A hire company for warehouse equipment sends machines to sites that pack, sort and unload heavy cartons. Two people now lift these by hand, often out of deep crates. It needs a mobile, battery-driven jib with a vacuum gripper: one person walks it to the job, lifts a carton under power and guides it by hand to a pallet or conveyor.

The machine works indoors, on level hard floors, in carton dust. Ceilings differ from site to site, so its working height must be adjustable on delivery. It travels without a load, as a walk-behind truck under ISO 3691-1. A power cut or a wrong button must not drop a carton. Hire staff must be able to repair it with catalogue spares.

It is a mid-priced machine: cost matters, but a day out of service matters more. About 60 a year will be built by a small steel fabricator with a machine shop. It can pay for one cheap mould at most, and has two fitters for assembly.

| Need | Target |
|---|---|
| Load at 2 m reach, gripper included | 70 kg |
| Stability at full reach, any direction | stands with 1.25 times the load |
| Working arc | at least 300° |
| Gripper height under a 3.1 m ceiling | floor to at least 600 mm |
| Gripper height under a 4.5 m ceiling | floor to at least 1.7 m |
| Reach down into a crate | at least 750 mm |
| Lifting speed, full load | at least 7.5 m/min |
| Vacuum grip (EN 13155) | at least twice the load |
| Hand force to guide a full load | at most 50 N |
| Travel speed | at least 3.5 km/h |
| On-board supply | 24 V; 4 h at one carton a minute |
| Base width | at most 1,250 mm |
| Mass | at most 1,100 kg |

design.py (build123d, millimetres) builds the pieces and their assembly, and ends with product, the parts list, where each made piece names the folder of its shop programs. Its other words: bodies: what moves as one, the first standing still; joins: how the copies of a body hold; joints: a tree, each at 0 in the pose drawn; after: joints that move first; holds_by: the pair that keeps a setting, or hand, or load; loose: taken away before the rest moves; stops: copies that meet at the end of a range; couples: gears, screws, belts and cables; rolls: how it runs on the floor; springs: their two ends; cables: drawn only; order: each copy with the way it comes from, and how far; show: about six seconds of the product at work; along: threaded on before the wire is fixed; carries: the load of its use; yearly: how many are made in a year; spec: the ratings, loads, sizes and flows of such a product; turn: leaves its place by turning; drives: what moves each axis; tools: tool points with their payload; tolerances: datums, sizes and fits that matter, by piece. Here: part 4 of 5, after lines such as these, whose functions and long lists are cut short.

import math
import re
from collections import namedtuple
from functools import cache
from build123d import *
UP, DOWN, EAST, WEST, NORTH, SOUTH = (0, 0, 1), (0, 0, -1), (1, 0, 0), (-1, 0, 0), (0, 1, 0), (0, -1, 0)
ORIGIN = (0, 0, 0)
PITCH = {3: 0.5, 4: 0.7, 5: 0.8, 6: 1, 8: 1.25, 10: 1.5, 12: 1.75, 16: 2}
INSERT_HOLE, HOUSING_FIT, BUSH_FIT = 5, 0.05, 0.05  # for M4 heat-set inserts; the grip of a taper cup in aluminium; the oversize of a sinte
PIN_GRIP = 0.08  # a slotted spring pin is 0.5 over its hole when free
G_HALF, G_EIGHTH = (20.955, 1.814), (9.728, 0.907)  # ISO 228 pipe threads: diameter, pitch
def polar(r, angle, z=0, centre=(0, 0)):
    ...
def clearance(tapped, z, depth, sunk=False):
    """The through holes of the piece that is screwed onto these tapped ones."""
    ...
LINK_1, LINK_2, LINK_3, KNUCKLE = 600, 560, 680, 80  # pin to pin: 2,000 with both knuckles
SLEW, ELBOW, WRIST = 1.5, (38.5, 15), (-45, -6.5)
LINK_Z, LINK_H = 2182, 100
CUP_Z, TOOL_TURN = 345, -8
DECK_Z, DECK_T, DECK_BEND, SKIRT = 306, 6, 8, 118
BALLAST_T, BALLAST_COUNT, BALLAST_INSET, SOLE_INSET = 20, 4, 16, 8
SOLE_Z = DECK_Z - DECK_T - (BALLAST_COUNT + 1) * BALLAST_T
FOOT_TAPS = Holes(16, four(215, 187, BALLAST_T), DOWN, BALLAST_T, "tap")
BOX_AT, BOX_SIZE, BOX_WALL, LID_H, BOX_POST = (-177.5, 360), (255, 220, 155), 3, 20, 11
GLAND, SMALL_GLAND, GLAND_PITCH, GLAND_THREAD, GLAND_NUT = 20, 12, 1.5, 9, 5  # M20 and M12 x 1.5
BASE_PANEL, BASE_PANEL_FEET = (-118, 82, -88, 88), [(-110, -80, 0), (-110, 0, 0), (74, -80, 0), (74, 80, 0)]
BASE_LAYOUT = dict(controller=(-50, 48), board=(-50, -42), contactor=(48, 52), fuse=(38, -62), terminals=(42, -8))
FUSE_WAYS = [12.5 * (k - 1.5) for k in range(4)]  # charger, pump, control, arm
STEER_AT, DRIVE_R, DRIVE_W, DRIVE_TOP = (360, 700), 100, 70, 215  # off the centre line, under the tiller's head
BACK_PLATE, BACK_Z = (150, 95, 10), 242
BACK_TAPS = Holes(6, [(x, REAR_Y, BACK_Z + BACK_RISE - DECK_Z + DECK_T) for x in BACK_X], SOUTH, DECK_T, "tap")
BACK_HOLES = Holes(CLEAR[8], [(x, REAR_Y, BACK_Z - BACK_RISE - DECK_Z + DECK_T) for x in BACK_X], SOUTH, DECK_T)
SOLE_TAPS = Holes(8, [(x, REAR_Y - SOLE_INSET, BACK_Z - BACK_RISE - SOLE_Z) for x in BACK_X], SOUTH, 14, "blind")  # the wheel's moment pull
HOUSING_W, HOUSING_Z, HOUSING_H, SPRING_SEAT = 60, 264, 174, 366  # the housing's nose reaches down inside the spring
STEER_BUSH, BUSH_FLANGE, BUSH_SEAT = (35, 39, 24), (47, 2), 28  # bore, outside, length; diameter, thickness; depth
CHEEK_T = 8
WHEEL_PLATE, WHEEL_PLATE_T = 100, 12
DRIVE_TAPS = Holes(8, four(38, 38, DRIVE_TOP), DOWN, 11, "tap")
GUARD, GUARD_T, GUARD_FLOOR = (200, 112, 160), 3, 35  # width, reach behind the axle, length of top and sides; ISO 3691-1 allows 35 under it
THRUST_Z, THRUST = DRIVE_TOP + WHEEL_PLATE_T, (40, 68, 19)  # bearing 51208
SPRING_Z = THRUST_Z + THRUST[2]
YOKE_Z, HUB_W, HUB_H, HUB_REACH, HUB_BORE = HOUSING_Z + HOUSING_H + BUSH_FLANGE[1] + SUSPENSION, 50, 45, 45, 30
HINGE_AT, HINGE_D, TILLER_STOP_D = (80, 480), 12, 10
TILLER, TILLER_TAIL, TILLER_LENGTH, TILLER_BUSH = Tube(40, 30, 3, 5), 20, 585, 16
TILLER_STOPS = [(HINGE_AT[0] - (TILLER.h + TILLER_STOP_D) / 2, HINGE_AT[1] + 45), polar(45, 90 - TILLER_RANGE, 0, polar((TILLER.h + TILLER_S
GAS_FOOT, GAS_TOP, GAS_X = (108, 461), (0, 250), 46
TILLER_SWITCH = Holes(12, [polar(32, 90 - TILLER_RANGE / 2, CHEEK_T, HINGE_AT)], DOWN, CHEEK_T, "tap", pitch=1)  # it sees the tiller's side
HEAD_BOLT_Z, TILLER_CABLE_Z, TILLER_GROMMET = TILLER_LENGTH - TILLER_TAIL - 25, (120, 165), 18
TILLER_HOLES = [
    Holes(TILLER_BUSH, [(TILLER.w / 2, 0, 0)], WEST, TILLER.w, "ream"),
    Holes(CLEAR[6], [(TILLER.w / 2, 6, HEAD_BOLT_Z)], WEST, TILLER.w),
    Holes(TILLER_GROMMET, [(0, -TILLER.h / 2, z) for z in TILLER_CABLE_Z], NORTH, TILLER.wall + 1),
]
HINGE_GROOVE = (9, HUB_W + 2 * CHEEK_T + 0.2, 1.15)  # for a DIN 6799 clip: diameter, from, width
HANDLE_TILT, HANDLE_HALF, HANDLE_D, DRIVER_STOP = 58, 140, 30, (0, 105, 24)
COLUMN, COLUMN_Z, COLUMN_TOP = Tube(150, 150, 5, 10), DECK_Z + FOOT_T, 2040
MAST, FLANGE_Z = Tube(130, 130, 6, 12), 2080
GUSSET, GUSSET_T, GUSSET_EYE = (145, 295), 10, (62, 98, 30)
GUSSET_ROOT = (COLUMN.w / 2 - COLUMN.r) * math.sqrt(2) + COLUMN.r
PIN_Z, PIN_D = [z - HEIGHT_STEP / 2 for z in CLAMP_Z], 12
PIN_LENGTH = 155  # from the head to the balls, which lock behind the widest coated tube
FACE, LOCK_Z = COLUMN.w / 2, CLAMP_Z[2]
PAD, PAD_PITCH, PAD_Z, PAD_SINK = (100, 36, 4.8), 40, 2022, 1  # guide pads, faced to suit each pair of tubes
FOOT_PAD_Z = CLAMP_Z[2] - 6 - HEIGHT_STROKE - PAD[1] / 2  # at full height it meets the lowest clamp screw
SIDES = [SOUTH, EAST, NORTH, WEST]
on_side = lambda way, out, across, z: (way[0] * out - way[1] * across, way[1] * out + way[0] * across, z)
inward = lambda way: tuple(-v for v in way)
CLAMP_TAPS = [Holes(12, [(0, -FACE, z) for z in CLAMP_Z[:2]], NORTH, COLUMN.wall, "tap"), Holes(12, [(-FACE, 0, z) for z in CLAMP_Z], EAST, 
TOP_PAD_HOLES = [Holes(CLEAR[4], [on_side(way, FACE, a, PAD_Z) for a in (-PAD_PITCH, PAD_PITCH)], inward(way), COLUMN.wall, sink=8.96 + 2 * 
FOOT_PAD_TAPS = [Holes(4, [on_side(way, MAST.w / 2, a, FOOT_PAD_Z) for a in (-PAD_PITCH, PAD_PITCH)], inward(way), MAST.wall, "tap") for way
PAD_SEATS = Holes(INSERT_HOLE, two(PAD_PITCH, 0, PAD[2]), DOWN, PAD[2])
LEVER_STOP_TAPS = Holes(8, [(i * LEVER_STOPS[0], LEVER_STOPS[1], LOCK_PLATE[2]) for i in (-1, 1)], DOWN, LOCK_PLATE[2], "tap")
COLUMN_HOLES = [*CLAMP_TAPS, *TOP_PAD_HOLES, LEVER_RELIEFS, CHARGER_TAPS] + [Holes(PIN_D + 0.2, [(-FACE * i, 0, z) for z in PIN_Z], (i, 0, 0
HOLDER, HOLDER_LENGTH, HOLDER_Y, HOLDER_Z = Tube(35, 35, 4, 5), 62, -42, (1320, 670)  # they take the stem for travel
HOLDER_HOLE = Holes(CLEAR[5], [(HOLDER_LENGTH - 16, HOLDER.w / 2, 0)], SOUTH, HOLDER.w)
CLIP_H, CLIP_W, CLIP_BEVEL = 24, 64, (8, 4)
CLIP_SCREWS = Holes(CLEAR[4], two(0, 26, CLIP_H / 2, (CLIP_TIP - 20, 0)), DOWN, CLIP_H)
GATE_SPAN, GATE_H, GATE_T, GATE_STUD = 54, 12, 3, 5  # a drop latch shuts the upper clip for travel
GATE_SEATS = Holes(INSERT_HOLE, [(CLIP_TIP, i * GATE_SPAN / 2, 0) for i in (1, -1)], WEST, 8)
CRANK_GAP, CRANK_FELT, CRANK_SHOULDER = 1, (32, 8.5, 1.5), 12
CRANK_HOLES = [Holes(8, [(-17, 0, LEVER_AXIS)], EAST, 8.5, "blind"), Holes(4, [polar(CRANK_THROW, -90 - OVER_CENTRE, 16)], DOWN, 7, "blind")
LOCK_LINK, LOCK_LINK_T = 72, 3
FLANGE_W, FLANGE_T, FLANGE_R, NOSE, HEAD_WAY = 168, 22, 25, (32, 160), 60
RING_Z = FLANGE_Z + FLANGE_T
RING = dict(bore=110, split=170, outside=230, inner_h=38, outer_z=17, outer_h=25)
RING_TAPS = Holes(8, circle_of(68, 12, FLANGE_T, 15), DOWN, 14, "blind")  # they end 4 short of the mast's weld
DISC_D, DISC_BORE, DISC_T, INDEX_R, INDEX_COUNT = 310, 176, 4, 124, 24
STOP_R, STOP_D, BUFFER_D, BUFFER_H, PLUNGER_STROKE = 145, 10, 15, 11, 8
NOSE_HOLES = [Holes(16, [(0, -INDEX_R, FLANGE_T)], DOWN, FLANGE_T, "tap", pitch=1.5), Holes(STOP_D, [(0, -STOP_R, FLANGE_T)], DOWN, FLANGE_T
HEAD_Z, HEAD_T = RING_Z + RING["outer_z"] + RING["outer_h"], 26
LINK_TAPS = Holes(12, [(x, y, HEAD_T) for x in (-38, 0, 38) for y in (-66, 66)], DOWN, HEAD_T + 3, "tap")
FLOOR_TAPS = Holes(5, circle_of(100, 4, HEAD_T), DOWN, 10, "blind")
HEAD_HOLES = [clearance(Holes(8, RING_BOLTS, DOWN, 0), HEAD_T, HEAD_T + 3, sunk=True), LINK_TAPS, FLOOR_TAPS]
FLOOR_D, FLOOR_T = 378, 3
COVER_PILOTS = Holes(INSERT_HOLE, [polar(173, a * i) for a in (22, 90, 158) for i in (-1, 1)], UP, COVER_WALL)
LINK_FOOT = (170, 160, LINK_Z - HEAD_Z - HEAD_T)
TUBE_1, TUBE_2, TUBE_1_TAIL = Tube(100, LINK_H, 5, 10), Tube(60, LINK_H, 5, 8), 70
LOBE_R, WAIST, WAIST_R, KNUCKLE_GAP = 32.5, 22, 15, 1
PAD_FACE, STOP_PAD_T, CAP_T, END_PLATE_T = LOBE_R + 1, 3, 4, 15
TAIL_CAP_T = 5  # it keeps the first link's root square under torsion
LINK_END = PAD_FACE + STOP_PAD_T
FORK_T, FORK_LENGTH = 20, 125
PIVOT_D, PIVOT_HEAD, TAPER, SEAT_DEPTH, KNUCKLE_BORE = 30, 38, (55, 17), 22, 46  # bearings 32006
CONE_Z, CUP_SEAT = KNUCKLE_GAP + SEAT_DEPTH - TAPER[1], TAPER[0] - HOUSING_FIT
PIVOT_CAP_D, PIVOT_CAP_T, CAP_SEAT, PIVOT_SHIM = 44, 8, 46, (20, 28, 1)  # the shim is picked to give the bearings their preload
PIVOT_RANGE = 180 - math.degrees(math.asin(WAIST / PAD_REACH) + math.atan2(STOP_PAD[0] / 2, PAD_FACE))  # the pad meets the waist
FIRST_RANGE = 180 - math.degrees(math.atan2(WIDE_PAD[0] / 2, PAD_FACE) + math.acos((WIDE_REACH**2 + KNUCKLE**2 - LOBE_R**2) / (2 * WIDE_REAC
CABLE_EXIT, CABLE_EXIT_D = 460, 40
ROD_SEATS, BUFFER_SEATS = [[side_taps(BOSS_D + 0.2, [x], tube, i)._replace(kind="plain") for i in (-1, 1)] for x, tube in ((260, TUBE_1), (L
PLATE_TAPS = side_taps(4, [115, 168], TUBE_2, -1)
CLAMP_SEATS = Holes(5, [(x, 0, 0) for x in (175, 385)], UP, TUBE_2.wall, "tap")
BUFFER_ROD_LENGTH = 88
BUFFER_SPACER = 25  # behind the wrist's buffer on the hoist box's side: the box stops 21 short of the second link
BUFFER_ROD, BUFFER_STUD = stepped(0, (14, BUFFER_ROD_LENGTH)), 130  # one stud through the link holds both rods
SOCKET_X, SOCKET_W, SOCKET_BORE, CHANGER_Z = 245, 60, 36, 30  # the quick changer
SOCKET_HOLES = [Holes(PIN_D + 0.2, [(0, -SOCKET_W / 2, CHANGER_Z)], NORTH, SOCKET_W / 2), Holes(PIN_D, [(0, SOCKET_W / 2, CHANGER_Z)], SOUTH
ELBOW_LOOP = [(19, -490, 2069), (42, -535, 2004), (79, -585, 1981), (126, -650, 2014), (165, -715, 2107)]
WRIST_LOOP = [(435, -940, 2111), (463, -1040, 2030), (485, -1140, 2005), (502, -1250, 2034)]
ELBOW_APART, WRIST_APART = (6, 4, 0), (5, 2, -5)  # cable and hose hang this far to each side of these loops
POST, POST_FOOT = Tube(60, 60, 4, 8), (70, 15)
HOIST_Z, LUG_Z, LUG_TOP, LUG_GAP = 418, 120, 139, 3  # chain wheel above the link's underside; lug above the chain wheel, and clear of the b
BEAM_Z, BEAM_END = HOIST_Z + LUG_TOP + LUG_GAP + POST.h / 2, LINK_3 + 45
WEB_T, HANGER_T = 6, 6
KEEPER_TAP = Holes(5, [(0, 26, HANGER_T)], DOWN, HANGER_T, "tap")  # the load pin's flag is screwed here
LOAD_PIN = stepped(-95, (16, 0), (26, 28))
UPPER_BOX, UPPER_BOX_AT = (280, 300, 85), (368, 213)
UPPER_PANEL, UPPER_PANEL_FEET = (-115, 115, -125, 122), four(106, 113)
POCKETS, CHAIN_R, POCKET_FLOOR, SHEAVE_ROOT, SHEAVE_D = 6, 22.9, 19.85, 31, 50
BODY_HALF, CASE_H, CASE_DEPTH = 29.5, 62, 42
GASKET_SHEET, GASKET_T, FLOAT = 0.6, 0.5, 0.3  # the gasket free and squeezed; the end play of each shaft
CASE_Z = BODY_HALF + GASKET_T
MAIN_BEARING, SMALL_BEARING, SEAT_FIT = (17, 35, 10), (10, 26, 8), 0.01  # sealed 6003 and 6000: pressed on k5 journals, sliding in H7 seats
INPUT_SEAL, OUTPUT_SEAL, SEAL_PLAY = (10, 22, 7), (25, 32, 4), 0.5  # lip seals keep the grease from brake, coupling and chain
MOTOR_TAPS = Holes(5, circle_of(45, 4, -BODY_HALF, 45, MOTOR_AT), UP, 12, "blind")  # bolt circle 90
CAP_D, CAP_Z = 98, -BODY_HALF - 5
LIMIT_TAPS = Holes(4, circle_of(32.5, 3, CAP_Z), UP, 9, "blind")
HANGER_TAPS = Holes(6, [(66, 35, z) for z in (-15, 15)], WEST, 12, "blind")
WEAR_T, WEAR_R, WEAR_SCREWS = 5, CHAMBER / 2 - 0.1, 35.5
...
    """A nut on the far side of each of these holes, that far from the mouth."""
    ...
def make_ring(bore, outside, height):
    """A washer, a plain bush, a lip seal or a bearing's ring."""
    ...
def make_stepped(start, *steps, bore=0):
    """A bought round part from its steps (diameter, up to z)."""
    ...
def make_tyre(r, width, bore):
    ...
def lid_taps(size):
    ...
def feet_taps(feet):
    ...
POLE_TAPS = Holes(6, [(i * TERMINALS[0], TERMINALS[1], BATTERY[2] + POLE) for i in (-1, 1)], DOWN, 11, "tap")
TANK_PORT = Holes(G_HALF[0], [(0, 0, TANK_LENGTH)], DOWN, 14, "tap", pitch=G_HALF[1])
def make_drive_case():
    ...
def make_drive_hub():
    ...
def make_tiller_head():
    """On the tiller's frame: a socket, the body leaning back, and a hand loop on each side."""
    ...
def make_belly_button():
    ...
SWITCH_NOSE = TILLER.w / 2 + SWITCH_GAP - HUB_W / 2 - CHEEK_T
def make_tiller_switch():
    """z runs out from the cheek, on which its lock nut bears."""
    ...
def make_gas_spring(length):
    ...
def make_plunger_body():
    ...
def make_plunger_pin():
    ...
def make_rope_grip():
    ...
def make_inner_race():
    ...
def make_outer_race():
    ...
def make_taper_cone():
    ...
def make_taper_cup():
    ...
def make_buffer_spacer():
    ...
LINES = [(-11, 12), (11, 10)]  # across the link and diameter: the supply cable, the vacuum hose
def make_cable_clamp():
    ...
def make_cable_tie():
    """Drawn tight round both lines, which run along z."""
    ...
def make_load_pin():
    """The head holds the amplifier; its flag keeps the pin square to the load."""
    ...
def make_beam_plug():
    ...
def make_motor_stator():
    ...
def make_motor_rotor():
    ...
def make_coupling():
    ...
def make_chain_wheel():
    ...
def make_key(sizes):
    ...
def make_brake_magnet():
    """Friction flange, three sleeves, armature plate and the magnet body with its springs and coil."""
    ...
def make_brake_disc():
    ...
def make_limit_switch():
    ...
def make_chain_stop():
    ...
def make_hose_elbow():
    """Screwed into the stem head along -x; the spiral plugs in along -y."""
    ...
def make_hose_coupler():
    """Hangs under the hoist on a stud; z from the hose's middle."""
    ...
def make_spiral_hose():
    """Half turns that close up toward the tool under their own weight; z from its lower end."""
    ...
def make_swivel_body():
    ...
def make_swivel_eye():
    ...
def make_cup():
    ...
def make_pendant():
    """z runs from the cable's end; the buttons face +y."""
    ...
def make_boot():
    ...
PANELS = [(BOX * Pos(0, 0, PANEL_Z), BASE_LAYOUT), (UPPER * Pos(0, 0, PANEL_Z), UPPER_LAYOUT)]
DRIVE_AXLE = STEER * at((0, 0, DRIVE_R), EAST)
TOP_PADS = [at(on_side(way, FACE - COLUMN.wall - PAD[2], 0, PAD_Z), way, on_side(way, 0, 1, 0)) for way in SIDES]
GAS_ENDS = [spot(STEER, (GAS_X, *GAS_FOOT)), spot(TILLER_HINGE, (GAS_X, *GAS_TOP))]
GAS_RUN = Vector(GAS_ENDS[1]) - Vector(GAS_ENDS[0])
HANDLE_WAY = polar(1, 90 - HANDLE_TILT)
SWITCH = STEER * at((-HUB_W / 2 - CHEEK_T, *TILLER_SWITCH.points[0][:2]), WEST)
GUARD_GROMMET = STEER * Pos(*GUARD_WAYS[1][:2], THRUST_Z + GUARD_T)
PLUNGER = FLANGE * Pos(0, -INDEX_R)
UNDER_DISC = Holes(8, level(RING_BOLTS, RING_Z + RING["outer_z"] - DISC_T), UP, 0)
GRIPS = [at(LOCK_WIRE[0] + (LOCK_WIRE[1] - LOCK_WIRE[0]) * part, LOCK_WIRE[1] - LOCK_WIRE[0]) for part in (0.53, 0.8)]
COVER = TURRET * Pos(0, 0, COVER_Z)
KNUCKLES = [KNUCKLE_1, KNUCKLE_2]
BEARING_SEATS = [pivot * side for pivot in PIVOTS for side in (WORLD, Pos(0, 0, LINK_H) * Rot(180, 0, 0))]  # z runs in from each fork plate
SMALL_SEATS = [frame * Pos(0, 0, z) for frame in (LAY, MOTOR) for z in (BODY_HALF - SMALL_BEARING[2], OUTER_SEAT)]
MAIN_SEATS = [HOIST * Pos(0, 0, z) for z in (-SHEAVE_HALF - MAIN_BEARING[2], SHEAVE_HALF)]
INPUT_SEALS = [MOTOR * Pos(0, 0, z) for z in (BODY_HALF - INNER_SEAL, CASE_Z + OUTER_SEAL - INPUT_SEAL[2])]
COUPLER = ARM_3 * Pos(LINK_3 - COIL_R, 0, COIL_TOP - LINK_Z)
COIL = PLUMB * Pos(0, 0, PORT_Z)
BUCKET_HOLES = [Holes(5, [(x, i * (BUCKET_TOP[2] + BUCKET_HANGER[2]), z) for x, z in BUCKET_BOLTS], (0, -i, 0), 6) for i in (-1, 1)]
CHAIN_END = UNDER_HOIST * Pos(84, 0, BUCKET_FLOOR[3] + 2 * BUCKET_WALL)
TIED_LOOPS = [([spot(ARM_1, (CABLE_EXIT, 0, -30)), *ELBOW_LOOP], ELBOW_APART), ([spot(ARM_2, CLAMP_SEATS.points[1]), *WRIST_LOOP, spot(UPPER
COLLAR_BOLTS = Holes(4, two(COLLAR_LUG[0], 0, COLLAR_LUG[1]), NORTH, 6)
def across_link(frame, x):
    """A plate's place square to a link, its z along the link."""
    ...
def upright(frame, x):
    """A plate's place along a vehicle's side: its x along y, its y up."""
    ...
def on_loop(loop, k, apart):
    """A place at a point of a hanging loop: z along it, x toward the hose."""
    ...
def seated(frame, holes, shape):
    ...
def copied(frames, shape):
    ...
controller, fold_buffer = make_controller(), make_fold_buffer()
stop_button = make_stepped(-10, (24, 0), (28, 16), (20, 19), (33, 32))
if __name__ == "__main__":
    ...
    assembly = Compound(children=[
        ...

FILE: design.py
        *screws("Bracket screw", DECK, BACK_TAPS, BACK_PLATE[2]),  # Bracket screw
        *seated(SOLE, SOLE_TAPS, make_ring(8.4, 24, SOLE_INSET - DECK_T)),  # Skirt shim
        *screws("Bracket bolt", DECK, BACK_HOLES, BACK_PLATE[2]),  # Bracket bolt
        *copied([upright(STEER, x) for x in (-HOUSING_W / 2 - CHEEK_T, HOUSING_W / 2)], make_drive_cheek()),  # Drive cheek
        STEER * Pos(0, 0, HOUSING_Z) * make_steering_housing(),  # Steering housing-1
        *copied([STEER * at((0, 0, HOUSING_Z + z), way) for z, way in ((0, DOWN), (HOUSING_H, UP))], make_stepped(-STEER_BUSH[2], (STEER_BUSH[1] + BUSH_FIT, 0), BUSH_FLANGE, bore=STEER_BUSH[0])),  # Steering bush
        STEER * make_steering_shaft(),  # Steering shaft-1
        STEER * Pos(0, 0, DRIVE_TOP) * make_wheel_plate(),  # Wheel plate-1
        GUARD_WALL * make_wheel_guard(),  # Wheel guard-1
        GUARD_GROMMET * make_stepped(-GUARD_T - 1, (TILLER_GROMMET, 0), (TILLER_GROMMET + 6, 2), bore=14),  # Guard grommet-1
        STEER * Pos(0, 0, THRUST_Z) * make_ring(*THRUST),  # Thrust bearing-1
        STEER * Pos(0, 0, SPRING_Z) * make_wheel_spring(),  # Wheel spring-1
        STEER * make_drive_case(),  # Drive case-1
        DRIVE_AXLE * make_drive_hub(),  # Drive hub-1
        DRIVE_AXLE * make_tyre(DRIVE_R, DRIVE_W, 170),  # Drive tyre-1
        *screws("Drive screw", STEER, DRIVE_TAPS, WHEEL_PLATE_T + GUARD_T),  # Drive screw
        STEER * Pos(0, 0, YOKE_Z) * make_yoke_hub(),  # Yoke hub-1
        *copied([upright(STEER, x) for x in (-HUB_W / 2 - CHEEK_T, HUB_W / 2)], make_yoke_cheek()),  # Yoke cheek
        *screws("Yoke bolt", STEER * Pos(0, 0, YOKE_Z), HUB_HOLE),  # Yoke bolt
        *nuts("Yoke nut", STEER * Pos(0, 0, YOKE_Z), HUB_HOLE, HUB_W),  # Yoke nut
        *[STEER * at((0, *p), EAST) * make_stepped(-32.5, (TILLER_STOP_D + PIN_GRIP, 32.5), bore=6) for p in TILLER_STOPS],  # Tiller stop
        SWITCH * make_tiller_switch(),  # Tiller switch-1
        TILLER_HINGE * make_tiller(),  # Tiller-1
        *[TILLER_HINGE * at((i * TILLER.w / 2, 0, 0), (i, 0, 0)) * make_stepped(-10, (TILLER_BUSH + BUSH_FIT, 0), (20, 2), bore=HINGE_D) for i in (-1, 1)],  # Tiller bush
        *[TILLER_HINGE * at((i * (TILLER.w / 2 + 2.25), 0, 0), (i, 0, 0)) * standard("Tiller washer") for i in (-1, 1)],  # Tiller washer
        *seated(TILLER_HINGE, TILLER_HOLES[2], make_stepped(-TILLER.wall - 1, (TILLER_GROMMET, 0), (TILLER_GROMMET + 6, 2), bore=14)),  # Tiller grommet
        TILLER_HINGE * at((-HUB_W / 2 - CHEEK_T, 0, 0), EAST) * make_tiller_pin(),  # Tiller pin-1
        TILLER_HINGE * at((HINGE_GROOVE[1] - HUB_W / 2 - CHEEK_T, 0, 0), EAST, UP) * standard("Tiller clip"),  # Tiller clip-1
        TILLER_HINGE * make_tiller_head(),  # Tiller head-1
        TILLER_HINGE * at((0, 185 * HANDLE_WAY[0], TILLER_LENGTH - TILLER_TAIL - 8 + 185 * HANDLE_WAY[1]), (0, *HANDLE_WAY[:2]), EAST) * make_belly_button(),  # Belly button-1
        TILLER_HINGE * HANDLE.location * Pos(*DRIVER_STOP) * stop_button,  # Driver stop button-1
        *screws("Handle bolt", TILLER_HINGE, TILLER_HOLES[1], 4),  # Handle bolt
        *nuts("Handle nut", TILLER_HINGE, TILLER_HOLES[1], TILLER.w + 4),  # Handle nut
        TILLER_HINGE * at((TILLER.w / 2, *GAS_TOP), EAST) * make_spring_boss(),  # Spring boss-1
        *[frame * at((HUB_W / 2 + CHEEK_T, *p), EAST) * make_stepped(-8, (8, 0), (13, 7.8), (8, 20)) for frame, p in ((STEER, GAS_FOOT), (TILLER_HINGE, GAS_TOP))],  # Spring stud
        at(GAS_ENDS[0], GAS_RUN, EAST) * make_gas_spring(GAS_RUN.length),  # Gas spring-1
        # column
        Pos(0, 0, DECK_Z) * make_column_foot(),  # Column foot-1
        *screws("Foot washer", SOLE, FOOT_TAPS, COLUMN_Z - SOLE_Z - BALLAST_T),  # Foot washer
        *screws("Foot bolt", SOLE, FOOT_TAPS, COLUMN_Z - SOLE_Z - BALLAST_T + 3),  # Foot bolt
        WORLD * make_outer_column(),  # Outer column-1
        *copied([Rot(0, 0, 45 + 90 * k) * at((GUSSET_ROOT, GUSSET_T / 2, COLUMN_Z), SOUTH, EAST) for k in range(4)], make_gusset()),  # Gusset
        *copied(HOLDERS, make_holder_arm()),  # Holder arm
        *copied(HOLDERS, make_holder_clip()),  # Holder clip
        *[s for frame in HOLDERS for s in screws("Holder bolt", frame, HOLDER_HOLE)],  # Holder bolt
        *[s for frame in HOLDERS for s in nuts("Holder nut", frame, HOLDER_HOLE, HOLDER.w)],  # Holder nut
        *[s for frame in HOLDERS for s in screws("Jaw screw", frame, CLIP_SCREWS)],  # Jaw screw
        *[s for frame in HOLDERS for s in nuts("Jaw nut", frame, CLIP_SCREWS, CLIP_H)],  # Jaw nut
        GATE * make_holder_gate(),  # Holder gate-1
        *screws("Gate insert", HOLDERS[0], GATE_SEATS),  # Gate insert
        *seated(HOLDERS[0], GATE_SEATS, make_stepped(-6, (4, 0), (GATE_STUD, GATE_T + 0.6), (9, GATE_T + 4))),  # Gate stud
        WORLD * make_inner_column(),  # Inner column-1
        *copied([at(on_side(way, MAST.w / 2, 0, FOOT_PAD_Z), way, on_side(way, 0, 1, 0)) for way in SIDES], make_foot_pad()),  # Foot pad
        *[s for taps in FOOT_PAD_TAPS for s in screws("Pad screw", WORLD, taps, PAD[2] - PAD_SINK)],  # Pad screw
        *copied(TOP_PADS, make_top_pad()),  # Top pad
        *[s for frame in TOP_PADS for s in screws("Insert", frame, PAD_SEATS)],  # Insert
        *[s for holes in TOP_PAD_HOLES for s in screws("Top pad screw", WORLD, holes, -PAD_SINK)],  # Top pad screw
        *[s for taps in CLAMP_TAPS for s in seated(WORLD, taps, make_ring(13, 37, 3))],  # Clamp washer
        *[s for taps in CLAMP_TAPS for s in screws("Clamp nut", WORLD, taps, 3)],  # Clamp nut
        *[s for taps in CLAMP_TAPS for s in screws("Clamp screw", WORLD, taps, 20 - (COLUMN.w - MAST.w) / 2)],  # Clamp screw
        *copied([at((FACE, 0, z), EAST) for z in PIN_Z[:2]], make_stepped(-PIN_LENGTH - 9, (PIN_D, 0), (26, 9), (12, 13))),  # Height pin
        # slew lock
        LOCK * make_lock_plate(),  # Lock plate-1
        LEVER * Pos(0, 0, -CRANK_GAP) * make_crank_washer(),  # Crank washer-1
        *screws("Lever stop", LOCK, LEVER_STOP_TAPS),  # Lever stop
        LEVER * make_lock_crank(),  # Lock crank-1
        LEVER * Pos(0, 0, -CRANK_GAP) * make_stepped(-9, (6, 0), (8, CRANK_SHOULDER), (13, CRANK_SHOULDER + 3.1)),  # Crank pivot-1
        LEVER * at(CRANK_HOLES[0].points[0], WEST) * make_stepped(-8, (8, 0), (10, 30)),  # Lever rod-1
        LEVER * at(CRANK_HOLES[0].points[0], WEST) * make_stepped(17, (13, 20), (14, 50), bore=10),  # Lever grip-1
        CRANK_PIN * make_stepped(-6, (4, 0), (5, LOCK_LINK_T + 0.6), (9, LOCK_LINK_T + 4)),  # Crank pin-1
        CRANK_PIN * Pos(0, 0, 0.3) * make_lock_link(),  # Lock link-1
        *copied(GRIPS, make_rope_grip()),  # Rope grip
        FLANGE * make_column_flange(),  # Column flange-1
        PLUNGER * make_plunger_body(),  # Plunger body-1
        PLUNGER * make_plunger_pin(),  # Plunger pin-1
        *seated(FLANGE, NOSE_HOLES[1], make_stepped(BUFFER_H - 30, (STOP_D + PIN_GRIP, BUFFER_H), bore=6)),  # Buffer pin

        *seated(FLANGE, NOSE_HOLES[1], make_ring(STOP_D, BUFFER_D, BUFFER_H)),  # Slew buffer
        # slewing head
        Pos(0, 0, RING_Z) * make_inner_race(),  # Inner race-1
        *screws("Ring screw", FLANGE, RING_TAPS, RING["inner_h"] - 9),  # Ring screw
        TURRET * Pos(0, 0, RING_Z + RING["outer_z"]) * make_outer_race(),  # Outer race-1
        TURRET * Pos(0, 0, RING_Z + RING["outer_z"] - DISC_T) * make_index_disc(),  # Index disc-1
        COVER * Pos(-STOP_R, 0, -FLOOR_T) * make_slew_stop(),  # Slew stop-1
        COVER * Pos(-STOP_R, 0) * standard("Stop screw"),  # Stop screw-1
        TURRET * Pos(0, 0, HEAD_Z) * make_head_plate(),  # Head plate-1
        *screws("Head bolt", TURRET * Pos(0, 0, HEAD_Z), HEAD_HOLES[0]),  # Head bolt
        *screws("Head washer", TURRET, UNDER_DISC),  # Head washer
        *screws("Head nut", TURRET, UNDER_DISC, WASHER[8][2]),  # Head nut
        COVER * Pos(0, 0, -FLOOR_T) * make_cover_floor(),  # Cover floor-1
        *screws("Floor screw", TURRET * Pos(0, 0, HEAD_Z), FLOOR_TAPS, FLOOR_T),  # Floor screw
        COVER * make_head_cover(),  # Head cover-1
        *screws("Insert", COVER, COVER_PILOTS),  # Insert
        *screws("Cover screw", COVER, COVER_PILOTS, FLOOR_T),  # Cover screw
        # links
        COVER * Pos(0, 0, -FLOOR_T) * make_link_foot(),  # Link foot-1
        *screws("Link screw", TURRET * Pos(0, 0, HEAD_Z), LINK_TAPS, LINK_FOOT[2]),  # Link screw
        ARM_1 * make_first_link(),  # First link-1
        across_link(ARM_1, FIRST_SPAN[1]) * make_end_plate(),  # End plate-1
        across_link(ARM_1, FIRST_SPAN[0] - TAIL_CAP_T) * make_tail_cap(),  # Tail cap-1
        across_link(PIVOTS[0], PAD_FACE) * make_wide_stop_pad(),  # Wide stop pad-1
        PIVOTS[0] * Pos(0, 0, LINK_H) * make_short_upper_fork(),  # Short upper fork-1
        PIVOTS[0] * Pos(0, 0, -FORK_T) * make_short_lower_fork(),  # Short lower fork-1
        ARM_1 * Pos(CABLE_EXIT, 0) * make_stepped(-2, (CABLE_EXIT_D + 6, 0), (CABLE_EXIT_D, TUBE_1.wall + 1), bore=CABLE_EXIT_D - 4),  # Grommet-1
        ARM_1 * at(ROD_SEATS[0].points[0], NORTH) * make_buffer_sleeve(),  # Buffer sleeve-1
        ARM_2 * at(BUFFER_SEATS[0].points[0], NORTH) * make_buffer_boss(),  # Buffer boss-1
        *screws("Buffer stud", ARM_1, ROD_SEATS[0], (BUFFER_STUD - TUBE_1.w) / 2),  # Buffer stud
        *[s for taps in ROD_SEATS for s in seated(ARM_1, taps, make_buffer_rod())],  # Buffer rod
        *[s for taps in ROD_SEATS for s in seated(ARM_1 * Pos(Vector(taps.way) * -BUFFER_ROD_LENGTH), taps, fold_buffer)],  # Fold buffer
        *seated(ARM_2, BUFFER_SEATS[0], make_buffer_spacer()),  # Buffer spacer
        *[s for taps, out in zip(BUFFER_SEATS, (BUFFER_SPACER, 0)) for s in seated(ARM_2 * Pos(0, -out), taps, fold_buffer)],  # Fold buffer
        ARM_2 * make_second_link(),  # Second link-1
        *screws("Plate screw", ARM_2, PLATE_TAPS),  # Plate screw
        *copied([ARM_2 * Pos(*p) for p in CLAMP_SEATS.points], make_cable_clamp()),  # Cable clamp
        *screws("Cable clamp screw", ARM_2, CLAMP_SEATS, 20),  # Cable clamp screw
        *copied([on_loop(loop, k, apart) for loop, apart in TIED_LOOPS for k in (1, 4)], make_cable_tie()),  # Cable tie
        ARM_3 * make_third_link(),  # Third link-1
        *copied([across_link(pivot, LINK_END) for pivot in PIVOTS[1:]], make_end_cap()),  # End cap
        *copied([across_link(pivot, PAD_FACE) for pivot in PIVOTS[1:]], make_stop_pad()),  # Stop pad
        *copied([pivot * Pos(0, 0, LINK_H) for pivot in PIVOTS[1:]], make_upper_fork()),  # Upper fork
        *copied([pivot * Pos(0, 0, -FORK_T) for pivot in PIVOTS[1:]], make_lower_fork()),  # Lower fork
        # double pivots
        *copied([frame * Pos(0, 0, KNUCKLE_GAP) for frame in KNUCKLES], make_knuckle()),  # Knuckle
        *copied([seat * Pos(0, 0, CONE_Z) for seat in BEARING_SEATS], make_taper_cup()),  # Bearing cup
        *copied([seat * Pos(0, 0, CONE_Z) for seat in BEARING_SEATS], make_taper_cone()),  # Bearing cone
        *copied([seat * Pos(0, 0, 1.7) for seat in BEARING_SEATS], make_ring(PIVOT_HEAD, TAPER[0], 4)),  # Pivot seal
        *copied(PIVOTS, make_pivot_spacer()),  # Pivot spacer
        *copied(PIVOTS, make_friction_washer()),  # Friction washer
        *copied(PIVOTS, make_pivot_pin()),  # Pivot pin
        *copied([pivot * Pos(0, 0, PIVOT_CAP_T - FORK_T) for pivot in PIVOTS], make_ring(*PIVOT_SHIM)),  # Pivot shim
        *copied([pivot * Pos(0, 0, -FORK_T) for pivot in PIVOTS], make_pivot_cap()),  # Pivot cap
        *copied([pivot * at((0, 0, -FORK_T), DOWN) for pivot in PIVOTS], standard("Pivot screw")),  # Pivot screw
        # boom
        ARM_3 * Pos(SOCKET_X, 0) * make_tool_socket(),  # Tool socket-1
        ARM_3 * Pos(SOCKET_X, 0) * make_spigot(),  # Spigot-1
        *seated(ARM_3 * Pos(SOCKET_X, 0), SOCKET_HOLES[0], make_ring(13, 37, 3)),  # Clamp washer
        *screws("Changer bolt", ARM_3 * Pos(SOCKET_X, 0), SOCKET_HOLES[0], 3),  # Changer bolt
        ARM_3 * Pos(SOCKET_X, 0, BEAM_Z) * make_boom_post(),  # Boom post-1
        ARM_3 * Pos(SOCKET_X, 0, BEAM_Z) * make_boom_beam(),  # Boom beam-1
        ARM_3 * at((BEAM_END, 0, BEAM_Z), EAST, NORTH) * make_beam_plug(),  # Beam plug-1
        WEB_FRAME * make_boom_web(),  # Boom web-1
        *copied([ARM_3 * at((LINK_3, y, HOIST_Z + LUG_Z), SOUTH, EAST) for y in (-POST.w / 2, POST.w / 2 + HANGER_T)], make_hoist_cheek()),  # Hoist cheek
        *[HOIST * at((-CHAIN_R, -LUG_Z, i * BODY_HALF), (0, 0, i)) * make_ring(17, 30, POST.w / 2 - BODY_HALF) for i in (-1, 1)],  # Hoist shim
        SUSPENSION_PIN * make_load_pin(),  # Load pin-1
        *screws("Keeper screw", SUSPENSION_PIN, clearance(KEEPER_TAP, 3, 3)),  # Keeper screw
        *nuts("Hoist nut", SUSPENSION_PIN, LUG_HOLE._replace(points=[ORIGIN]), POST.w + 2 * HANGER_T),  # Hoist nut
        *seated(HOIST, TORQUE_TAP, make_stepped(-9, (6, 0), (8, 16), (13, 19.1))),  # Torque screw
        # hoist
        HOIST * make_hoist_body(),  # Hoist body-1
        HOIST * Pos(0, 0, BODY_HALF - (GASKET_SHEET - GASKET_T) / 2) * make_case_gasket(),  # Case gasket-1
        CASE * make_gear_case(),  # Gear case-1
        *screws("Case dowel", HOIST, BODY_DOWELS, -8),  # Case dowel
        *screws("Case screw", CASE, CASE_HOLES[1], -CASE_HOLES[1].depth),  # Case screw
        *screws("Fill plug", CASE, FILL_TAP),  # Fill plug
        *screws("Anvil plug", HOIST, ANVIL_TAP),  # Anvil plug
        MOTOR * make_motor_stator(),  # Motor stator-1
        INPUT * make_motor_rotor(),  # Motor rotor-1
        *screws("Motor screw", HOIST, MOTOR_TAPS, 8),  # Motor screw
        INPUT * make_coupling(),  # Coupling-1
        INPUT * make_input_pinion(),  # Input pinion-1
        LAY * make_layshaft(),  # Layshaft-1
        LAY * Pos(0, 0, LAY_KEY_Z) * make_key(LAY_KEY),  # Lay key-1
        LAY * make_lay_wheel(),  # Lay wheel-1
        *copied(INPUT_SEALS, make_ring(*INPUT_SEAL)),  # Input seal
        HOIST * Pos(0, 0, BODY_HALF - OUTPUT_SEAL[2]) * make_ring(*OUTPUT_SEAL),  # Output seal-1
        *copied(SMALL_SEATS, make_ring(SMALL_BEARING[0], 15.1, SMALL_BEARING[2])),  # Small inner ring
        *copied(SMALL_SEATS, make_ring(15.2, *SMALL_BEARING[1:])),  # Small outer ring
        OUTPUT * make_output_shaft(),  # Output shaft-1
        *copied(MAIN_SEATS, make_ring(MAIN_BEARING[0], 23.2, MAIN_BEARING[2])),  # Main inner ring
        *copied(MAIN_SEATS, make_ring(23.3, *MAIN_BEARING[1:])),  # Main outer ring
        *copied([OUTPUT * Pos(0, 0, z) for z in KEYS], make_key(KEY)),  # Key
        OUTPUT * make_chain_wheel(),  # Chain wheel-1
        OUTPUT * make_output_wheel(),  # Output wheel-1
        OUTPUT * Pos(0, 0, STAGE_2[1]) * make_ring(6.6, 25, 2),  # Wheel washer-1
        OUTPUT * Pos(0, 0, STAGE_2[1] + 2) * standard("Wheel screw"),  # Wheel screw-1
        HOIST * make_bearing_cap(),  # Bearing cap-1
        HOIST * make_limit_switch(),  # Limit switch-1
        OUTPUT * make_stepped(CAP_Z - 14, (6, OUTPUT_SHAFT[0][1] - 5), (10, OUTPUT_SHAFT[0][1]), (6, OUTPUT_SHAFT[0][1] + 8)),  # Limit switch shaft-1
        *screws("Cap screw", HOIST, CAP_HOLES),  # Cap screw
        *screws("Limit screw", HOIST, LIMIT_TAPS, 3),  # Limit screw
        MOTOR * Pos(0, 0, CASE_Z + CASE_H) * make_brake_magnet(),  # Brake magnet-1
        INPUT * make_brake_disc(),  # Brake disc-1
        *screws("Brake screw", CASE, BRAKE_TAPS, 30),  # Brake screw
        MOTOR * Pos(0, 0, CASE_Z + CASE_H) * make_brake_cover(),  # Brake cover-1
        *screws("Brake cover screw", CASE, BRAKE_COVER_TAPS, 4),  # Brake cover screw
        UNDER_HOIST * at((HANGER_TAPS.points[0][0], 0, -HANGER_TAPS.points[0][1]), EAST, DOWN) * make_container_hanger(),  # Container hanger-1
        *screws("Hanger screw", HOIST, HANGER_TAPS, BUCKET_HANGER[2]),  # Hanger screw
        HOIST * Pos(0, 0, -WEAR_T / 2) * make_chain_race(),  # Chain race-1
        *screws("Race screw", HOIST, RACE_TAPS, WEAR_T),  # Race screw
        HOIST * Pos(0, 0, -WEAR_T / 2) * make_chain_stripper(),  # Chain stripper-1
        *screws("Stripper screw", HOIST, STRIPPER_TAPS, WEAR_T),  # Stripper screw
        HOIST * at((0, GUIDE_TAPS.points[0][1], 0), NORTH, EAST) * make_chain_guide(),  # Chain guide-1
        *screws("Guide screw", HOIST, GUIDE_TAPS, GUIDE[3]),  # Guide screw
        CHAIN_END * make_chain_stop(),  # Chain stop-1
        UNDER_HOIST * make_chain_container(),  # Chain container-1
        *[s for holes in BUCKET_HOLES for s in screws("Container bolt", UNDER_HOIST, holes)],  # Container bolt
        *[s for holes in BUCKET_HOLES for s in nuts("Container nut", UNDER_HOIST, holes, holes.depth)],  # Container nut
        COUPLER * make_hose_coupler(),  # Hose coupler-1
        # tool
        COIL * make_spiral_hose(),  # Spiral hose-1
        TOOL * Pos(0, 0, HEAD_TOP) * make_swivel_eye(),  # Swivel eye-1
        TOOL * Pos(0, 0, HEAD_TOP) * make_swivel_body(),  # Swivel body-1
        PLUMB * make_stem_head(),  # Stem head-1
        PLUMB * make_hose_elbow(),  # Hose elbow-1
        *seated(PLUMB, WIRE_TAP, make_stepped(-6, (5, 0), (7, 12))),  # Feed-through
        *seated(PLUMB, SENSOR_TAP, make_stepped(-6, (5, 0), (7.5, SENSOR_H))),  # Vacuum sensor
        TOOL * make_stem(),  # Stem-1
        *copied([TOOL * Pos(0, 0, z + width / 2) for _, z, width in (FOOT_GROOVE, HEAD_GROOVE)], standard("Stem seal")),  # Stem seal
        *copied([TOOL * Pos(0, 0, z) for z in BUTTON_Z], make_button_sleeve()),  # Button sleeve
        *seated(TOOL * Pos(0, (STEM_D - SLEEVE_D) / 2), BUTTON_TAPS, make_stepped(-22, (16, 0), (22, 2), (15, 3))),  # Release button
        TOOL * make_hose_collar(),  # Hose collar-1
        *screws("Collar screw", TOOL, COLLAR_BOLTS, COLLAR_LUG[3]),  # Collar screw
        *nuts("Collar nut", TOOL, COLLAR_BOLTS, COLLAR_LUG[3]),  # Collar nut
        TOOL * make_stem_foot(),  # Stem foot-1
        TOOL * make_cup(),  # Suction cup-1
        TOOL * make_cup_housing(),  # Cup housing-1
        TOOL * Pos(0, 0, CONE_TOP) * make_cup_plate(),  # Cup plate-1
        *screws("Cup screw", TOOL, CUP_TAPS, CONE_TOP + CUP_PLATE[1] - CUP_H),  # Cup screw
        # pendant
        HAND * make_pendant(),  # Pendant-1
        HAND * make_boot(),  # Pendant boot-1
        *seated(HAND, PENDANT_SCREWS, make_stepped(-10, (PENDANT_SCREWS.d, 0), (8, 3))),  # Pendant screw
        HAND * at((0, PENDANT[1] / 2, 72), NORTH) * stop_button,  # Stop button-1
        *[HAND * at((0, PENDANT[1] / 2, z), NORTH) * make_stepped(-10, (24, 0), (27, 5), (19, 9)) for z in (112, 152)],  # Hoist button
    ])


# ---------------------------------------------------------------- the product
def copies(text):
    """Copies by name: "Deck, Gland 1-7, Key 2"."""
    names = []
    for item in text.split(","):
        name, first, last = re.fullmatch(r"\s*(.+?)(?: (\d+)(?:-(\d+))?)?\s*", item, re.S).groups()
        names += [f"{name}-{n}" for n in range(int(first or 1), int(last or first or 1) + 1)]
    return names


def joined(kind, *pairs):
    """Joins copy by copy, or many copies to one."""
    sides = [[copies(side) for side in pair.split(" to ")] for pair in pairs]
    return [[a, many[k * len(many) // len(ones)], kind] for ones, many in sides for k, a in enumerate(ones)]


def put(text, way=None, travel=60, frame=WORLD, **more):
    return {"put": [text] if text[0] == "@" else copies(text), **({"from": heading(frame, way), "travel": travel} if way else {}), **more}


def group(name, *steps):
    return {"group": name, "steps": list(steps)}


def made(material, finish, names, **more):
    return {name: {"folder": name.lower().replace(" ", "_"), "material": material, "finish": finish, **more} for name in names.split(", ")}


def thread(d, start, end, pitch=None, male=True):
    return {"male": male, "d": d, "pitch": pitch or PITCH[d], "from": list(start), "to": list(end)}


def stud(d, z0, z1, pitch=None):
    return [thread(d, (0, 0, z0), (0, 0, z1), pitch)]


def tapped(*sets):
    return [thread(h.d, p, Vector(p) + Vector(h.way) * h.depth, h.pitch, False) for h in sets for p in h.points]


def unit(what, finish, grams=None, threads=None, material=None):
    return {"bought": what, "finish": finish, **{k: v for k, v in dict(grams=grams, threads=threads, material=material).items() if v}}


def hinge(name, on, moves, frame, ends=None, point=ORIGIN, axis=UP, **more):
    return {"name": name, "type": "hinge", "on": on, "moves": moves, "at": spot(frame, point), "axis": heading(frame, axis), **({"range": [round(v, 2) for v in ends]} if ends else {}), **more}


def cable(d, finish, *legs, bend=3.6):
    """A cable along legs (body, frame, points ...). Corners are rounded at bend diameters, or as far as their runs allow; a leg without a frame hangs in one sweep through its points."""
    corners = [(body, Vector(spot(frame or WORLD, p)), frame is None) for body, frame, *points in legs for p in points]
    runs = [b[1] - a[1] for a, b in zip(corners, corners[1:])]
    ways = [run.normalized() for run in runs]
    wants = [0, *[0 if c[2] else bend * d * math.tan(math.radians(a.get_angle(b)) / 2) + 0.01 for a, b, c in zip(ways, ways[1:], corners[1:])], 0]
    share = [min(1, run.length / (a + b + 0.001)) for run, a, b in zip(runs, wants, wants[1:])]
    through = [(*corners[0][:2], ways[0])]
    for k, (body, corner, hangs) in enumerate(corners[1:-1]):
        back = wants[k + 1] * min(share[k], share[k + 1])
        through += [(body, corner, (ways[k] + ways[k + 1]).normalized())] if hangs else [(body, corner - ways[k] * back, ways[k]), (body, corner + ways[k + 1] * back, ways[k + 1])]
    through.append((*corners[-1][:2], ways[-1]))
    kept = [through[0]] + [b for a, b in zip(through, through[1:]) if (b[1] - a[1]).length > 1]
    return {"d": d, "finish": finish, "through": [[body, [round(v, 2) for v in p], [round(v, 4) for v in way]] for body, p, way in kept]}


def arm_line(k, finish, start, end):
    """The supply cable (0) or the vacuum hose (1): under the deck, coiled up the column, and along the links."""
    (y, d), i = LINES[k], 2 * k - 1
    reserve = [polar(56, 180 * (1 - k) + 90 * n, 470 + 25 * n) for n in range(37)]
    clamps = [p[0] for p in CLAMP_SEATS.points]
    return cable(
        d, finish, *start,
        ("frame", WORLD, (i * 14, 150, 250), (i * 14, 0, 250), (i * 14, 0, 390), *reserve),
        ("mast", WORLD, (i * 14, 25, 1500), (i * 14, 25, 1950), (i * 14, 0, 2040)),
        ("first link", ARM_1, (0, i * 14, -40), (0, i * 12, 70), (CABLE_EXIT, i * 8, 70), (CABLE_EXIT, i * 8, -30)),
        ("elbow knuckle", None, *[Vector(p) + Vector(ELBOW_APART) * i for p in ELBOW_LOOP]),
        ("second link", ARM_2, (clamps[0] - 30, y, -12), (clamps[1] + 22, y, -12)),
        ("wrist knuckle", None, *[Vector(p) + Vector(WRIST_APART) * i for p in WRIST_LOOP]),
        *end)


PENDANT_SWEEP = [(488, -1650, 2230), (443, -1600, 1926), (378, -1550, 1523), (338, -1520, 1324), (288, -1490, 1119), (224, -1455, 941), (145, -1420, 784), (57, -1390, 671), (-17, -1368, 608), (-56, -1340, 592)]
BLACK, RUBBER, ZINC, BRIGHT, ALUMINIUM = "#141414 paint", "black rubber", "zinc steel", "stainless steel", "aluminium"
GREY, DARK, RED, BLUE = "#c9cdd0 plastic", "black plastic", "#d8261c plastic", "#1463d8 plastic"
HUB_DRIVE = "hub motor 24 V 500 W with 28:1 planetary gear, spring brake, Hall sensors and 200 x 70 tyre"
HOIST_MOTOR = "permanent-magnet motor 24 V 400 W 3000 rpm 1.27 N m, flange 80"
SWIVEL_CASTOR, WHEEL_150 = "welded swivel castor fork for a 150 wheel, plate 100 x 85, 700 kg", "polyurethane wheel 150 x 50 with ball bearings, 700 kg"
SLEWING_RING, PLUNGER_UNIT = "four-point ball slewing ring 110 x 230, sealed, 8 kN m", "sprung index plunger M16 x 1.5 with pull ring, 8 pin"
BRAKE, SHOULDER_SCREW = "spring-applied disc brake 24 V 12 W 2 N m", "shoulder screw 5 x 3.6 M4"
LIMIT, SWIVEL = "geared limit switch, two cams, 24 V", "chain swivel M10 with thrust ball bearing, 250 kg"
PENDANT_UNIT, TILLER_UNIT = "pendant station 24 V with stop button, up and down", "tiller head 24 V with throttle, belly button and stop button"
ENCLOSURES = [f"polycarbonate enclosure {size[0]} x {size[1]} x {size[2]} with lid seal and brass inserts, IP65" for size in (BOX_SIZE, UPPER_BOX)]  # drawn with the holes that the fitter drills
PIVOT_NAMES = ["elbow inner", "elbow outer", "wrist inner", "wrist outer"]
PIVOT_PAIRS = [("first link", "elbow knuckle"), ("elbow knuckle", "second link"), ("second link", "wrist knuckle"), ("wrist knuckle", "third link")]
PIVOT_ENDS = [(-half - pose, half - pose) for half, pose in zip((FIRST_RANGE, *[PIVOT_RANGE] * 3), ELBOW + WRIST)]
WHEEL_NAMES = ["front left wheel", "front right wheel", "rear left wheel", "rear right wheel"]
PLATED = ["Collar screw", "Cup screw", "Lid screw", "Head bolt", "Pivot screw", "Top pad screw", "Floor screw", "Plate screw", "Cover screw"]
WIRE_X, SENSOR_Y = WIRE_TAP.points[0][0], SENSOR_TAP.points[0][1]
SPIRAL = [spot(PLUMB, polar(SPIRAL_R, 180 - 90 * n, COIL_TOP - CUP_Z - 30 - SPIRAL_PITCH * n / 4)) for n in range(4 * SPIRAL_TURNS + 1)]
CHARGER_WAY, PUMP_WAY, CONTROL_WAY, ARM_WAY = [BASE_LAYOUT["fuse"][0] + x for x in FUSE_WAYS]
LIFT_RATIO = -round(math.radians(CHAIN_R), 4)  # mm paid out a degree
winding = lambda mm: round(-mm / LIFT_RATIO)


def pivot_parts(n):
    return f"Bearing cone {2 * n - 1}-{2 * n}, Pivot spacer {n}, Friction washer {n}, Pivot pin {n}, Pivot shim {n}, Pivot cap {n}, Pivot screw {n}"


def knuckle_parts(n):
    return f"Knuckle {n}, Bearing cup {4 * n - 3}-{4 * n}, Pivot seal {4 * n - 3}-{4 * n}"


def knuckle_steps(n):
    steps = [put(f"Knuckle {n}")]
    for seat in range(4 * n - 3, 4 * n + 1):
        way = DOWN if seat % 2 else UP
        steps += [put(f"Bearing cup {seat}, Bearing cone {seat}", way), put(f"Pivot seal {seat}", way)]
    return group(f"knuckle {n}", *steps, put(f"Pivot spacer {2 * n - 1}-{2 * n}", DOWN), put(f"Friction washer {2 * n - 1}-{2 * n}", DOWN))


def pin_steps(n):
    return [put(f"Pivot pin {n}", UP, 150), put(f"Pivot shim {n}", DOWN), put(f"Pivot cap {n}", DOWN), put(f"Pivot screw {n}", DOWN)]


def link_end_steps(n):
    return [put(f"End cap {n}", WEST, 30, PIVOTS[n]), put(f"Upper fork {n}", UP), put(f"Lower fork {n}", DOWN)]


def gland_steps(frame, glands, first):
    return [step for k, (_, way) in enumerate(glands) for step in (put(f"Gland {first + k}", way, 30, frame), put(f"Gland nut {first + k}", inward(way), 12, frame))]


def panel_steps(n, modules, screws_, boards, standoffs):
    frame = PANELS[n - 1][0]
    return [
        put(f"Standoff {standoffs}", DOWN, 20, frame), put(f"{modules}, Terminal block {n}", UP, 60, frame), put(f"Module screw {screws_}", UP, 80, frame),
        put(boards, UP, 60, frame), put(f"Board screw {standoffs}", UP, 60, frame)]


product = {
    "name": "Mobile articulated jib with chain hoist and vacuum stem, 70 kg at 2 m",
    "yearly": 60,
    "pieces": {
        **made("mild steel S235", BLACK, "Deck", threads=tapped(*DECK_TAPS)),
        **made("mild steel S235", BLACK, "Ballast plate, Sole plate, Box rail, Battery frame, Holder arm, Holder gate, Lock plate, Tiller, End cap, Wheel guard"),
        **made("structural steel S355", BLACK, "Outer column", threads=tapped(*[holes for holes in COLUMN_HOLES if holes.kind == "tap"])),
        **made("steel DC01", BLACK, "Battery tray, Battery hood, Battery strap, Container hanger"),
        **made("structural steel S355", BLACK, "Drive back plate, Drive cheek, Steering housing, Wheel plate, Yoke hub, Yoke cheek, Column foot, Gusset, Inner column, Column flange, Head plate"),
        **made("structural steel S355", BLACK, "Link foot, First link, Second link, Third link, End plate, Tail cap, Upper fork, Lower fork, Short upper fork, Short lower fork, Tool socket"),
        **made("structural steel S355", BLACK, "Steering shaft, Spring boss, Buffer sleeve, Buffer boss, Spigot, Boom post, Boom beam, Boom web, Hoist cheek"),
        **made("mild steel S235", ZINC, "Base panel, Hoist panel"),
        **made("FR4", "green plastic", "Relay board, Grip board"),
        **made("spring steel", "blackened steel", "Wheel spring"),
        **made("steel C45", ZINC, "Tiller pin, Lock crank, Pivot spacer"),
        **made("steel C45", "blackened steel", "Pivot cap"),
        **made("alloy steel 42CrMo4", "blackened steel", "Pivot pin, Output shaft, Slew stop"),
        **made("case-hardening steel 16MnCr5", "blackened steel", "Output wheel, Lay wheel, Layshaft, Input pinion"),

        **made("wear steel 450 HB", "blackened steel", "Chain race, Chain stripper, Chain guide"),
        **made("stainless steel 304", BRIGHT, "Index disc, Lock link"),
        **made("aluminium 7075-T6", "polished aluminium", "Knuckle"),
        **made("aluminium 5052-H32", "#e4e4e0 paint", "Cover floor"),
        **made("aluminium 5052-H32", ALUMINIUM, "Cup plate"),
        **made("aluminium 6061-T6", ALUMINIUM, "Hoist body, Gear case, Bearing cap, Buffer rod"),
        **made("aluminium 6061-T6", ALUMINIUM, "Stem", threads=[thread(STEM_THREAD[0], (0, 0, z + i * STEM_MOUTH[1]), (0, 0, z + i * STEM_THREAD[2]), STEM_THREAD[1], False) for z, i in zip(STEM_Z, (1, -1))]),
        **made("aluminium 6061-T6", ALUMINIUM, "Stem foot", threads=stud(G_HALF[0], CUP_H, PIPE_RELIEF[1], G_HALF[1]) + stud(STEM_THREAD[0], STEM_Z[0] + 9, STEM_Z[0] + PLUG, STEM_THREAD[1])),
        **made("aluminium 6061-T6", ALUMINIUM, "Stem head", threads=stud(STEM_THREAD[0], STEM_Z[1] - PLUG, STEM_Z[1] - 9, STEM_THREAD[1])),
        **made("acetal (POM)", DARK, "Top pad, Foot pad, Button sleeve, Cup housing"),
        **made("PA12", DARK, "Holder clip, Hose collar, Brake cover"),
        **made("PA12", "#e9e4c4 paint", "Chain container"),
        **made("HDPE", "#0f5fcf plastic", "Head cover"),
        **made("rubber NBR", RUBBER, "Stop pad, Wide stop pad, Case gasket"),
        **made("felt", "dark grey felt", "Friction washer, Crank washer"),
        **{name: {"bought": code, **({"finish": ZINC} if name in PLATED else {})} for name, code in STANDARD.items()},
        "Rigid fork": unit("welded rigid castor fork for a 150 wheel, plate 100 x 85, 700 kg", ZINC, material="steel"),
        "Swivel plate": unit(SWIVEL_CASTOR, ZINC, material="steel"),
        "Swivel fork": unit(SWIVEL_CASTOR, ZINC, material="steel"),
        "Castor hub": unit(WHEEL_150, "grey paint", 1500, material="cast iron"),
        "Castor tyre": unit(WHEEL_150, "#b98a2c plastic", 310, material="polyurethane"),
        "Control box": unit(ENCLOSURES[0], GREY, 850, tapped(lid_taps(BOX_SIZE), feet_taps(BASE_PANEL_FEET)), "PC"),
        "Control box lid": unit(ENCLOSURES[0], GREY, 270, material="PC"),
        "Hoist box": unit(ENCLOSURES[1], GREY, 620, tapped(lid_taps(UPPER_BOX), feet_taps(UPPER_PANEL_FEET)), "PC"),
        "Hoist box lid": unit(ENCLOSURES[1], GREY, 380, material="PC"),
        "Sealing washer": unit("bonded sealing washer 5.7 x 10 x 1", ZINC, material="steel"),
        "Gland": unit("cable gland M20 x 1.5 with sealing ring", DARK, 12, stud(GLAND, 0, -GLAND_THREAD, GLAND_PITCH), "PA6"),
        "Small gland": unit("cable gland M12 x 1.5 with sealing ring", DARK, 4, stud(SMALL_GLAND, 0, -GLAND_THREAD, GLAND_PITCH), "PA6"),
        "Valve vent": unit("bulkhead air filter M12 x 1.5 for 6 hose", "brass", 14, stud(SMALL_GLAND, 0, -GLAND_THREAD, GLAND_PITCH), "brass"),
        **{name: unit(f"gland lock nut M{d} x 1.5", DARK, threads=[thread(d, (0, 0, -BOX_WALL), (0, 0, -BOX_WALL - GLAND_NUT), GLAND_PITCH, False)], material="PA6") for name, d in (("Gland nut", GLAND), ("Small gland nut", SMALL_GLAND))},
        "Deck grommet": unit("snap grommet 16 for a 6 wall", RUBBER, material="rubber"),
        **{name: unit("snap grommet 18 for a 3 wall", RUBBER, material="rubber") for name in ("Tiller grommet", "Guard grommet")},
        "Traction controller": unit("traction controller 24 V 70 A with brake output and interlock input", DARK, 450),
        "Hoist controller": unit("four-quadrant motor controller 24 V 60 A with brake output and limit inputs", DARK, 450),
        "Main contactor": unit("contactor 24 V 100 A, coil 8 W", DARK, 430),
        "Main fuse": unit("bolt-down fuse 80 A 32 V in its covered holder, M5 studs", DARK, 60),
        "Branch fuses": unit("four-way blade fuse holder with 20, 15, 3 and 40 A fuses", DARK, 90),
        "Cable lug": unit("crimp lug 16 mm2 M6", "nickel", material="copper"),
        "Release valve": unit("3/2 vacuum solenoid valve 24 V 8 W, open to vacuum at rest", DARK, 320),
        "Suction filter": unit("bulkhead vacuum filter M20 x 1.5 for 10 hose, with screw-off bowl", GREY, 60, stud(GLAND, 0, -GLAND_THREAD, GLAND_PITCH)),
        "Sounder": unit("flashing sounder 24 V 0.7 W 90 dB, M20 x 1.5", BRIGHT, 30, stud(GLAND, 0, -GLAND_THREAD, GLAND_PITCH)),
        "Vacuum meter": unit("vacuum meter 24 V for a remote sensor, 30 round, lit red and green bar, with set-point contact", DARK, 35),
        "Vacuum sensor": unit("vacuum sensor M5, 24 V, 0 to -1 bar", "nickel", 6, stud(5, 0, -6)),
        "Load pin": unit("load pin 16 x 72 with M16 end, 2 kN, breaks over 20 kN, 24 V, with tare and switching output", BRIGHT, 260, stud(16, -POST.w - 2 * HANGER_T + 2, LOAD_PIN[0][1])),
        "Terminal block": unit("four-pole terminal block 16 mm2 76 A", "grey plastic", 130),
        "Isolator": unit("battery isolator switch 24 V 150 A", DARK, 180),
        "Isolator knob": unit("battery isolator switch 24 V 150 A", RED, 20),
        "Battery gauge": unit("battery gauge 24 V, 30 round, with lift lock-out contact", DARK, 35),
        "Battery": unit("sealed lead-acid battery 12 V 80 Ah", "dark grey plastic", 26000, tapped(POLE_TAPS)),
        "Reservoir": unit("vacuum reservoir 5 l with foot", "#2c3d52 paint", 4200, tapped(TANK_PORT), "steel"),
        "Vacuum filter": unit("vacuum filter G1/2 with check valve and vacuum switch 24 V", DARK, 260, stud(G_HALF[0], 0, -12, G_HALF[1])),
        "Vacuum pump": unit("vane vacuum pump 24 V 180 W 6 m3/h with driver, on rubber mounts", "#2c3d52 paint", 5800),
        "Charger": unit("battery charger 24 V 12 A, class II, with fused mains inlet and drive-inhibit contact", "#1b74d0 paint", 1400),
        "Skirt shim": unit("large washer ISO 7093 M8", ZINC, material="steel"),
        "Tiller stop": unit("slotted spring pin ISO 8752 10 x 65", "blackened steel", material="spring steel"),
        "Steering bush": unit("flanged PTFE-lined bush 35 x 39 x 26", "bronze", material="bronze"),
        "Thrust bearing": unit("thrust ball bearing 51208", "steel", 280),
        "Drive case": unit(HUB_DRIVE, "dark grey paint", 11500, tapped(DRIVE_TAPS)),
        "Drive hub": unit(HUB_DRIVE, "dark grey paint", 4200),
        "Drive tyre": unit(HUB_DRIVE, "#b98a2c plastic", 720, material="polyurethane"),
        "Tiller bush": unit("flanged bronze bush 12 x 16 x 12", "bronze", material="bronze"),
        "Tiller head": unit(TILLER_UNIT, DARK, 1500),
        "Belly button": unit(TILLER_UNIT, RED, 40),
        "Driver stop button": unit(TILLER_UNIT, RED, 30),
        "Tiller switch": unit("inductive switch M12 x 1, 24 V, range 4, with lock nut", "nickel", 30, stud(TILLER_SWITCH.d, 0, SWITCH_NOSE, TILLER_SWITCH.pitch)),
        "Spring stud": unit("gas spring stud M8 x 20 with clip", ZINC, threads=stud(8, 0, -8), material="steel"),
        "Gas spring": unit("gas spring 8/19, 80 stroke, 600 N", "black paint", 190),  # 20 N m against the lowered tiller's 14
        "Clamp washer": unit("large washer ISO 7093 M12", ZINC, material="steel"),
        "Height pin": unit(f"ball lock pin {PIN_D} x {PIN_LENGTH}", BRIGHT, material="stainless steel"),
        "Crank pivot": unit("shoulder screw DIN 923 M6 x 12", BRIGHT, threads=stud(6, 0, -9), material="steel"),
        "Crank pin": unit(SHOULDER_SCREW, BRIGHT, threads=stud(4, 0, -6), material="steel"),
        "Gate stud": unit(SHOULDER_SCREW, "blackened steel", threads=stud(4, 0, -6), material="steel"),
        "Lever rod": unit("gear lever handle M8 x 50", BRIGHT, threads=stud(8, 0, -8), material="steel"),
        "Lever grip": unit("gear lever handle M8 x 50", RED, 5, material="PA6"),
        "Plunger body": unit(PLUNGER_UNIT, "blackened steel", threads=stud(16, 0, FLANGE_T + 9, 1.5), material="steel"),
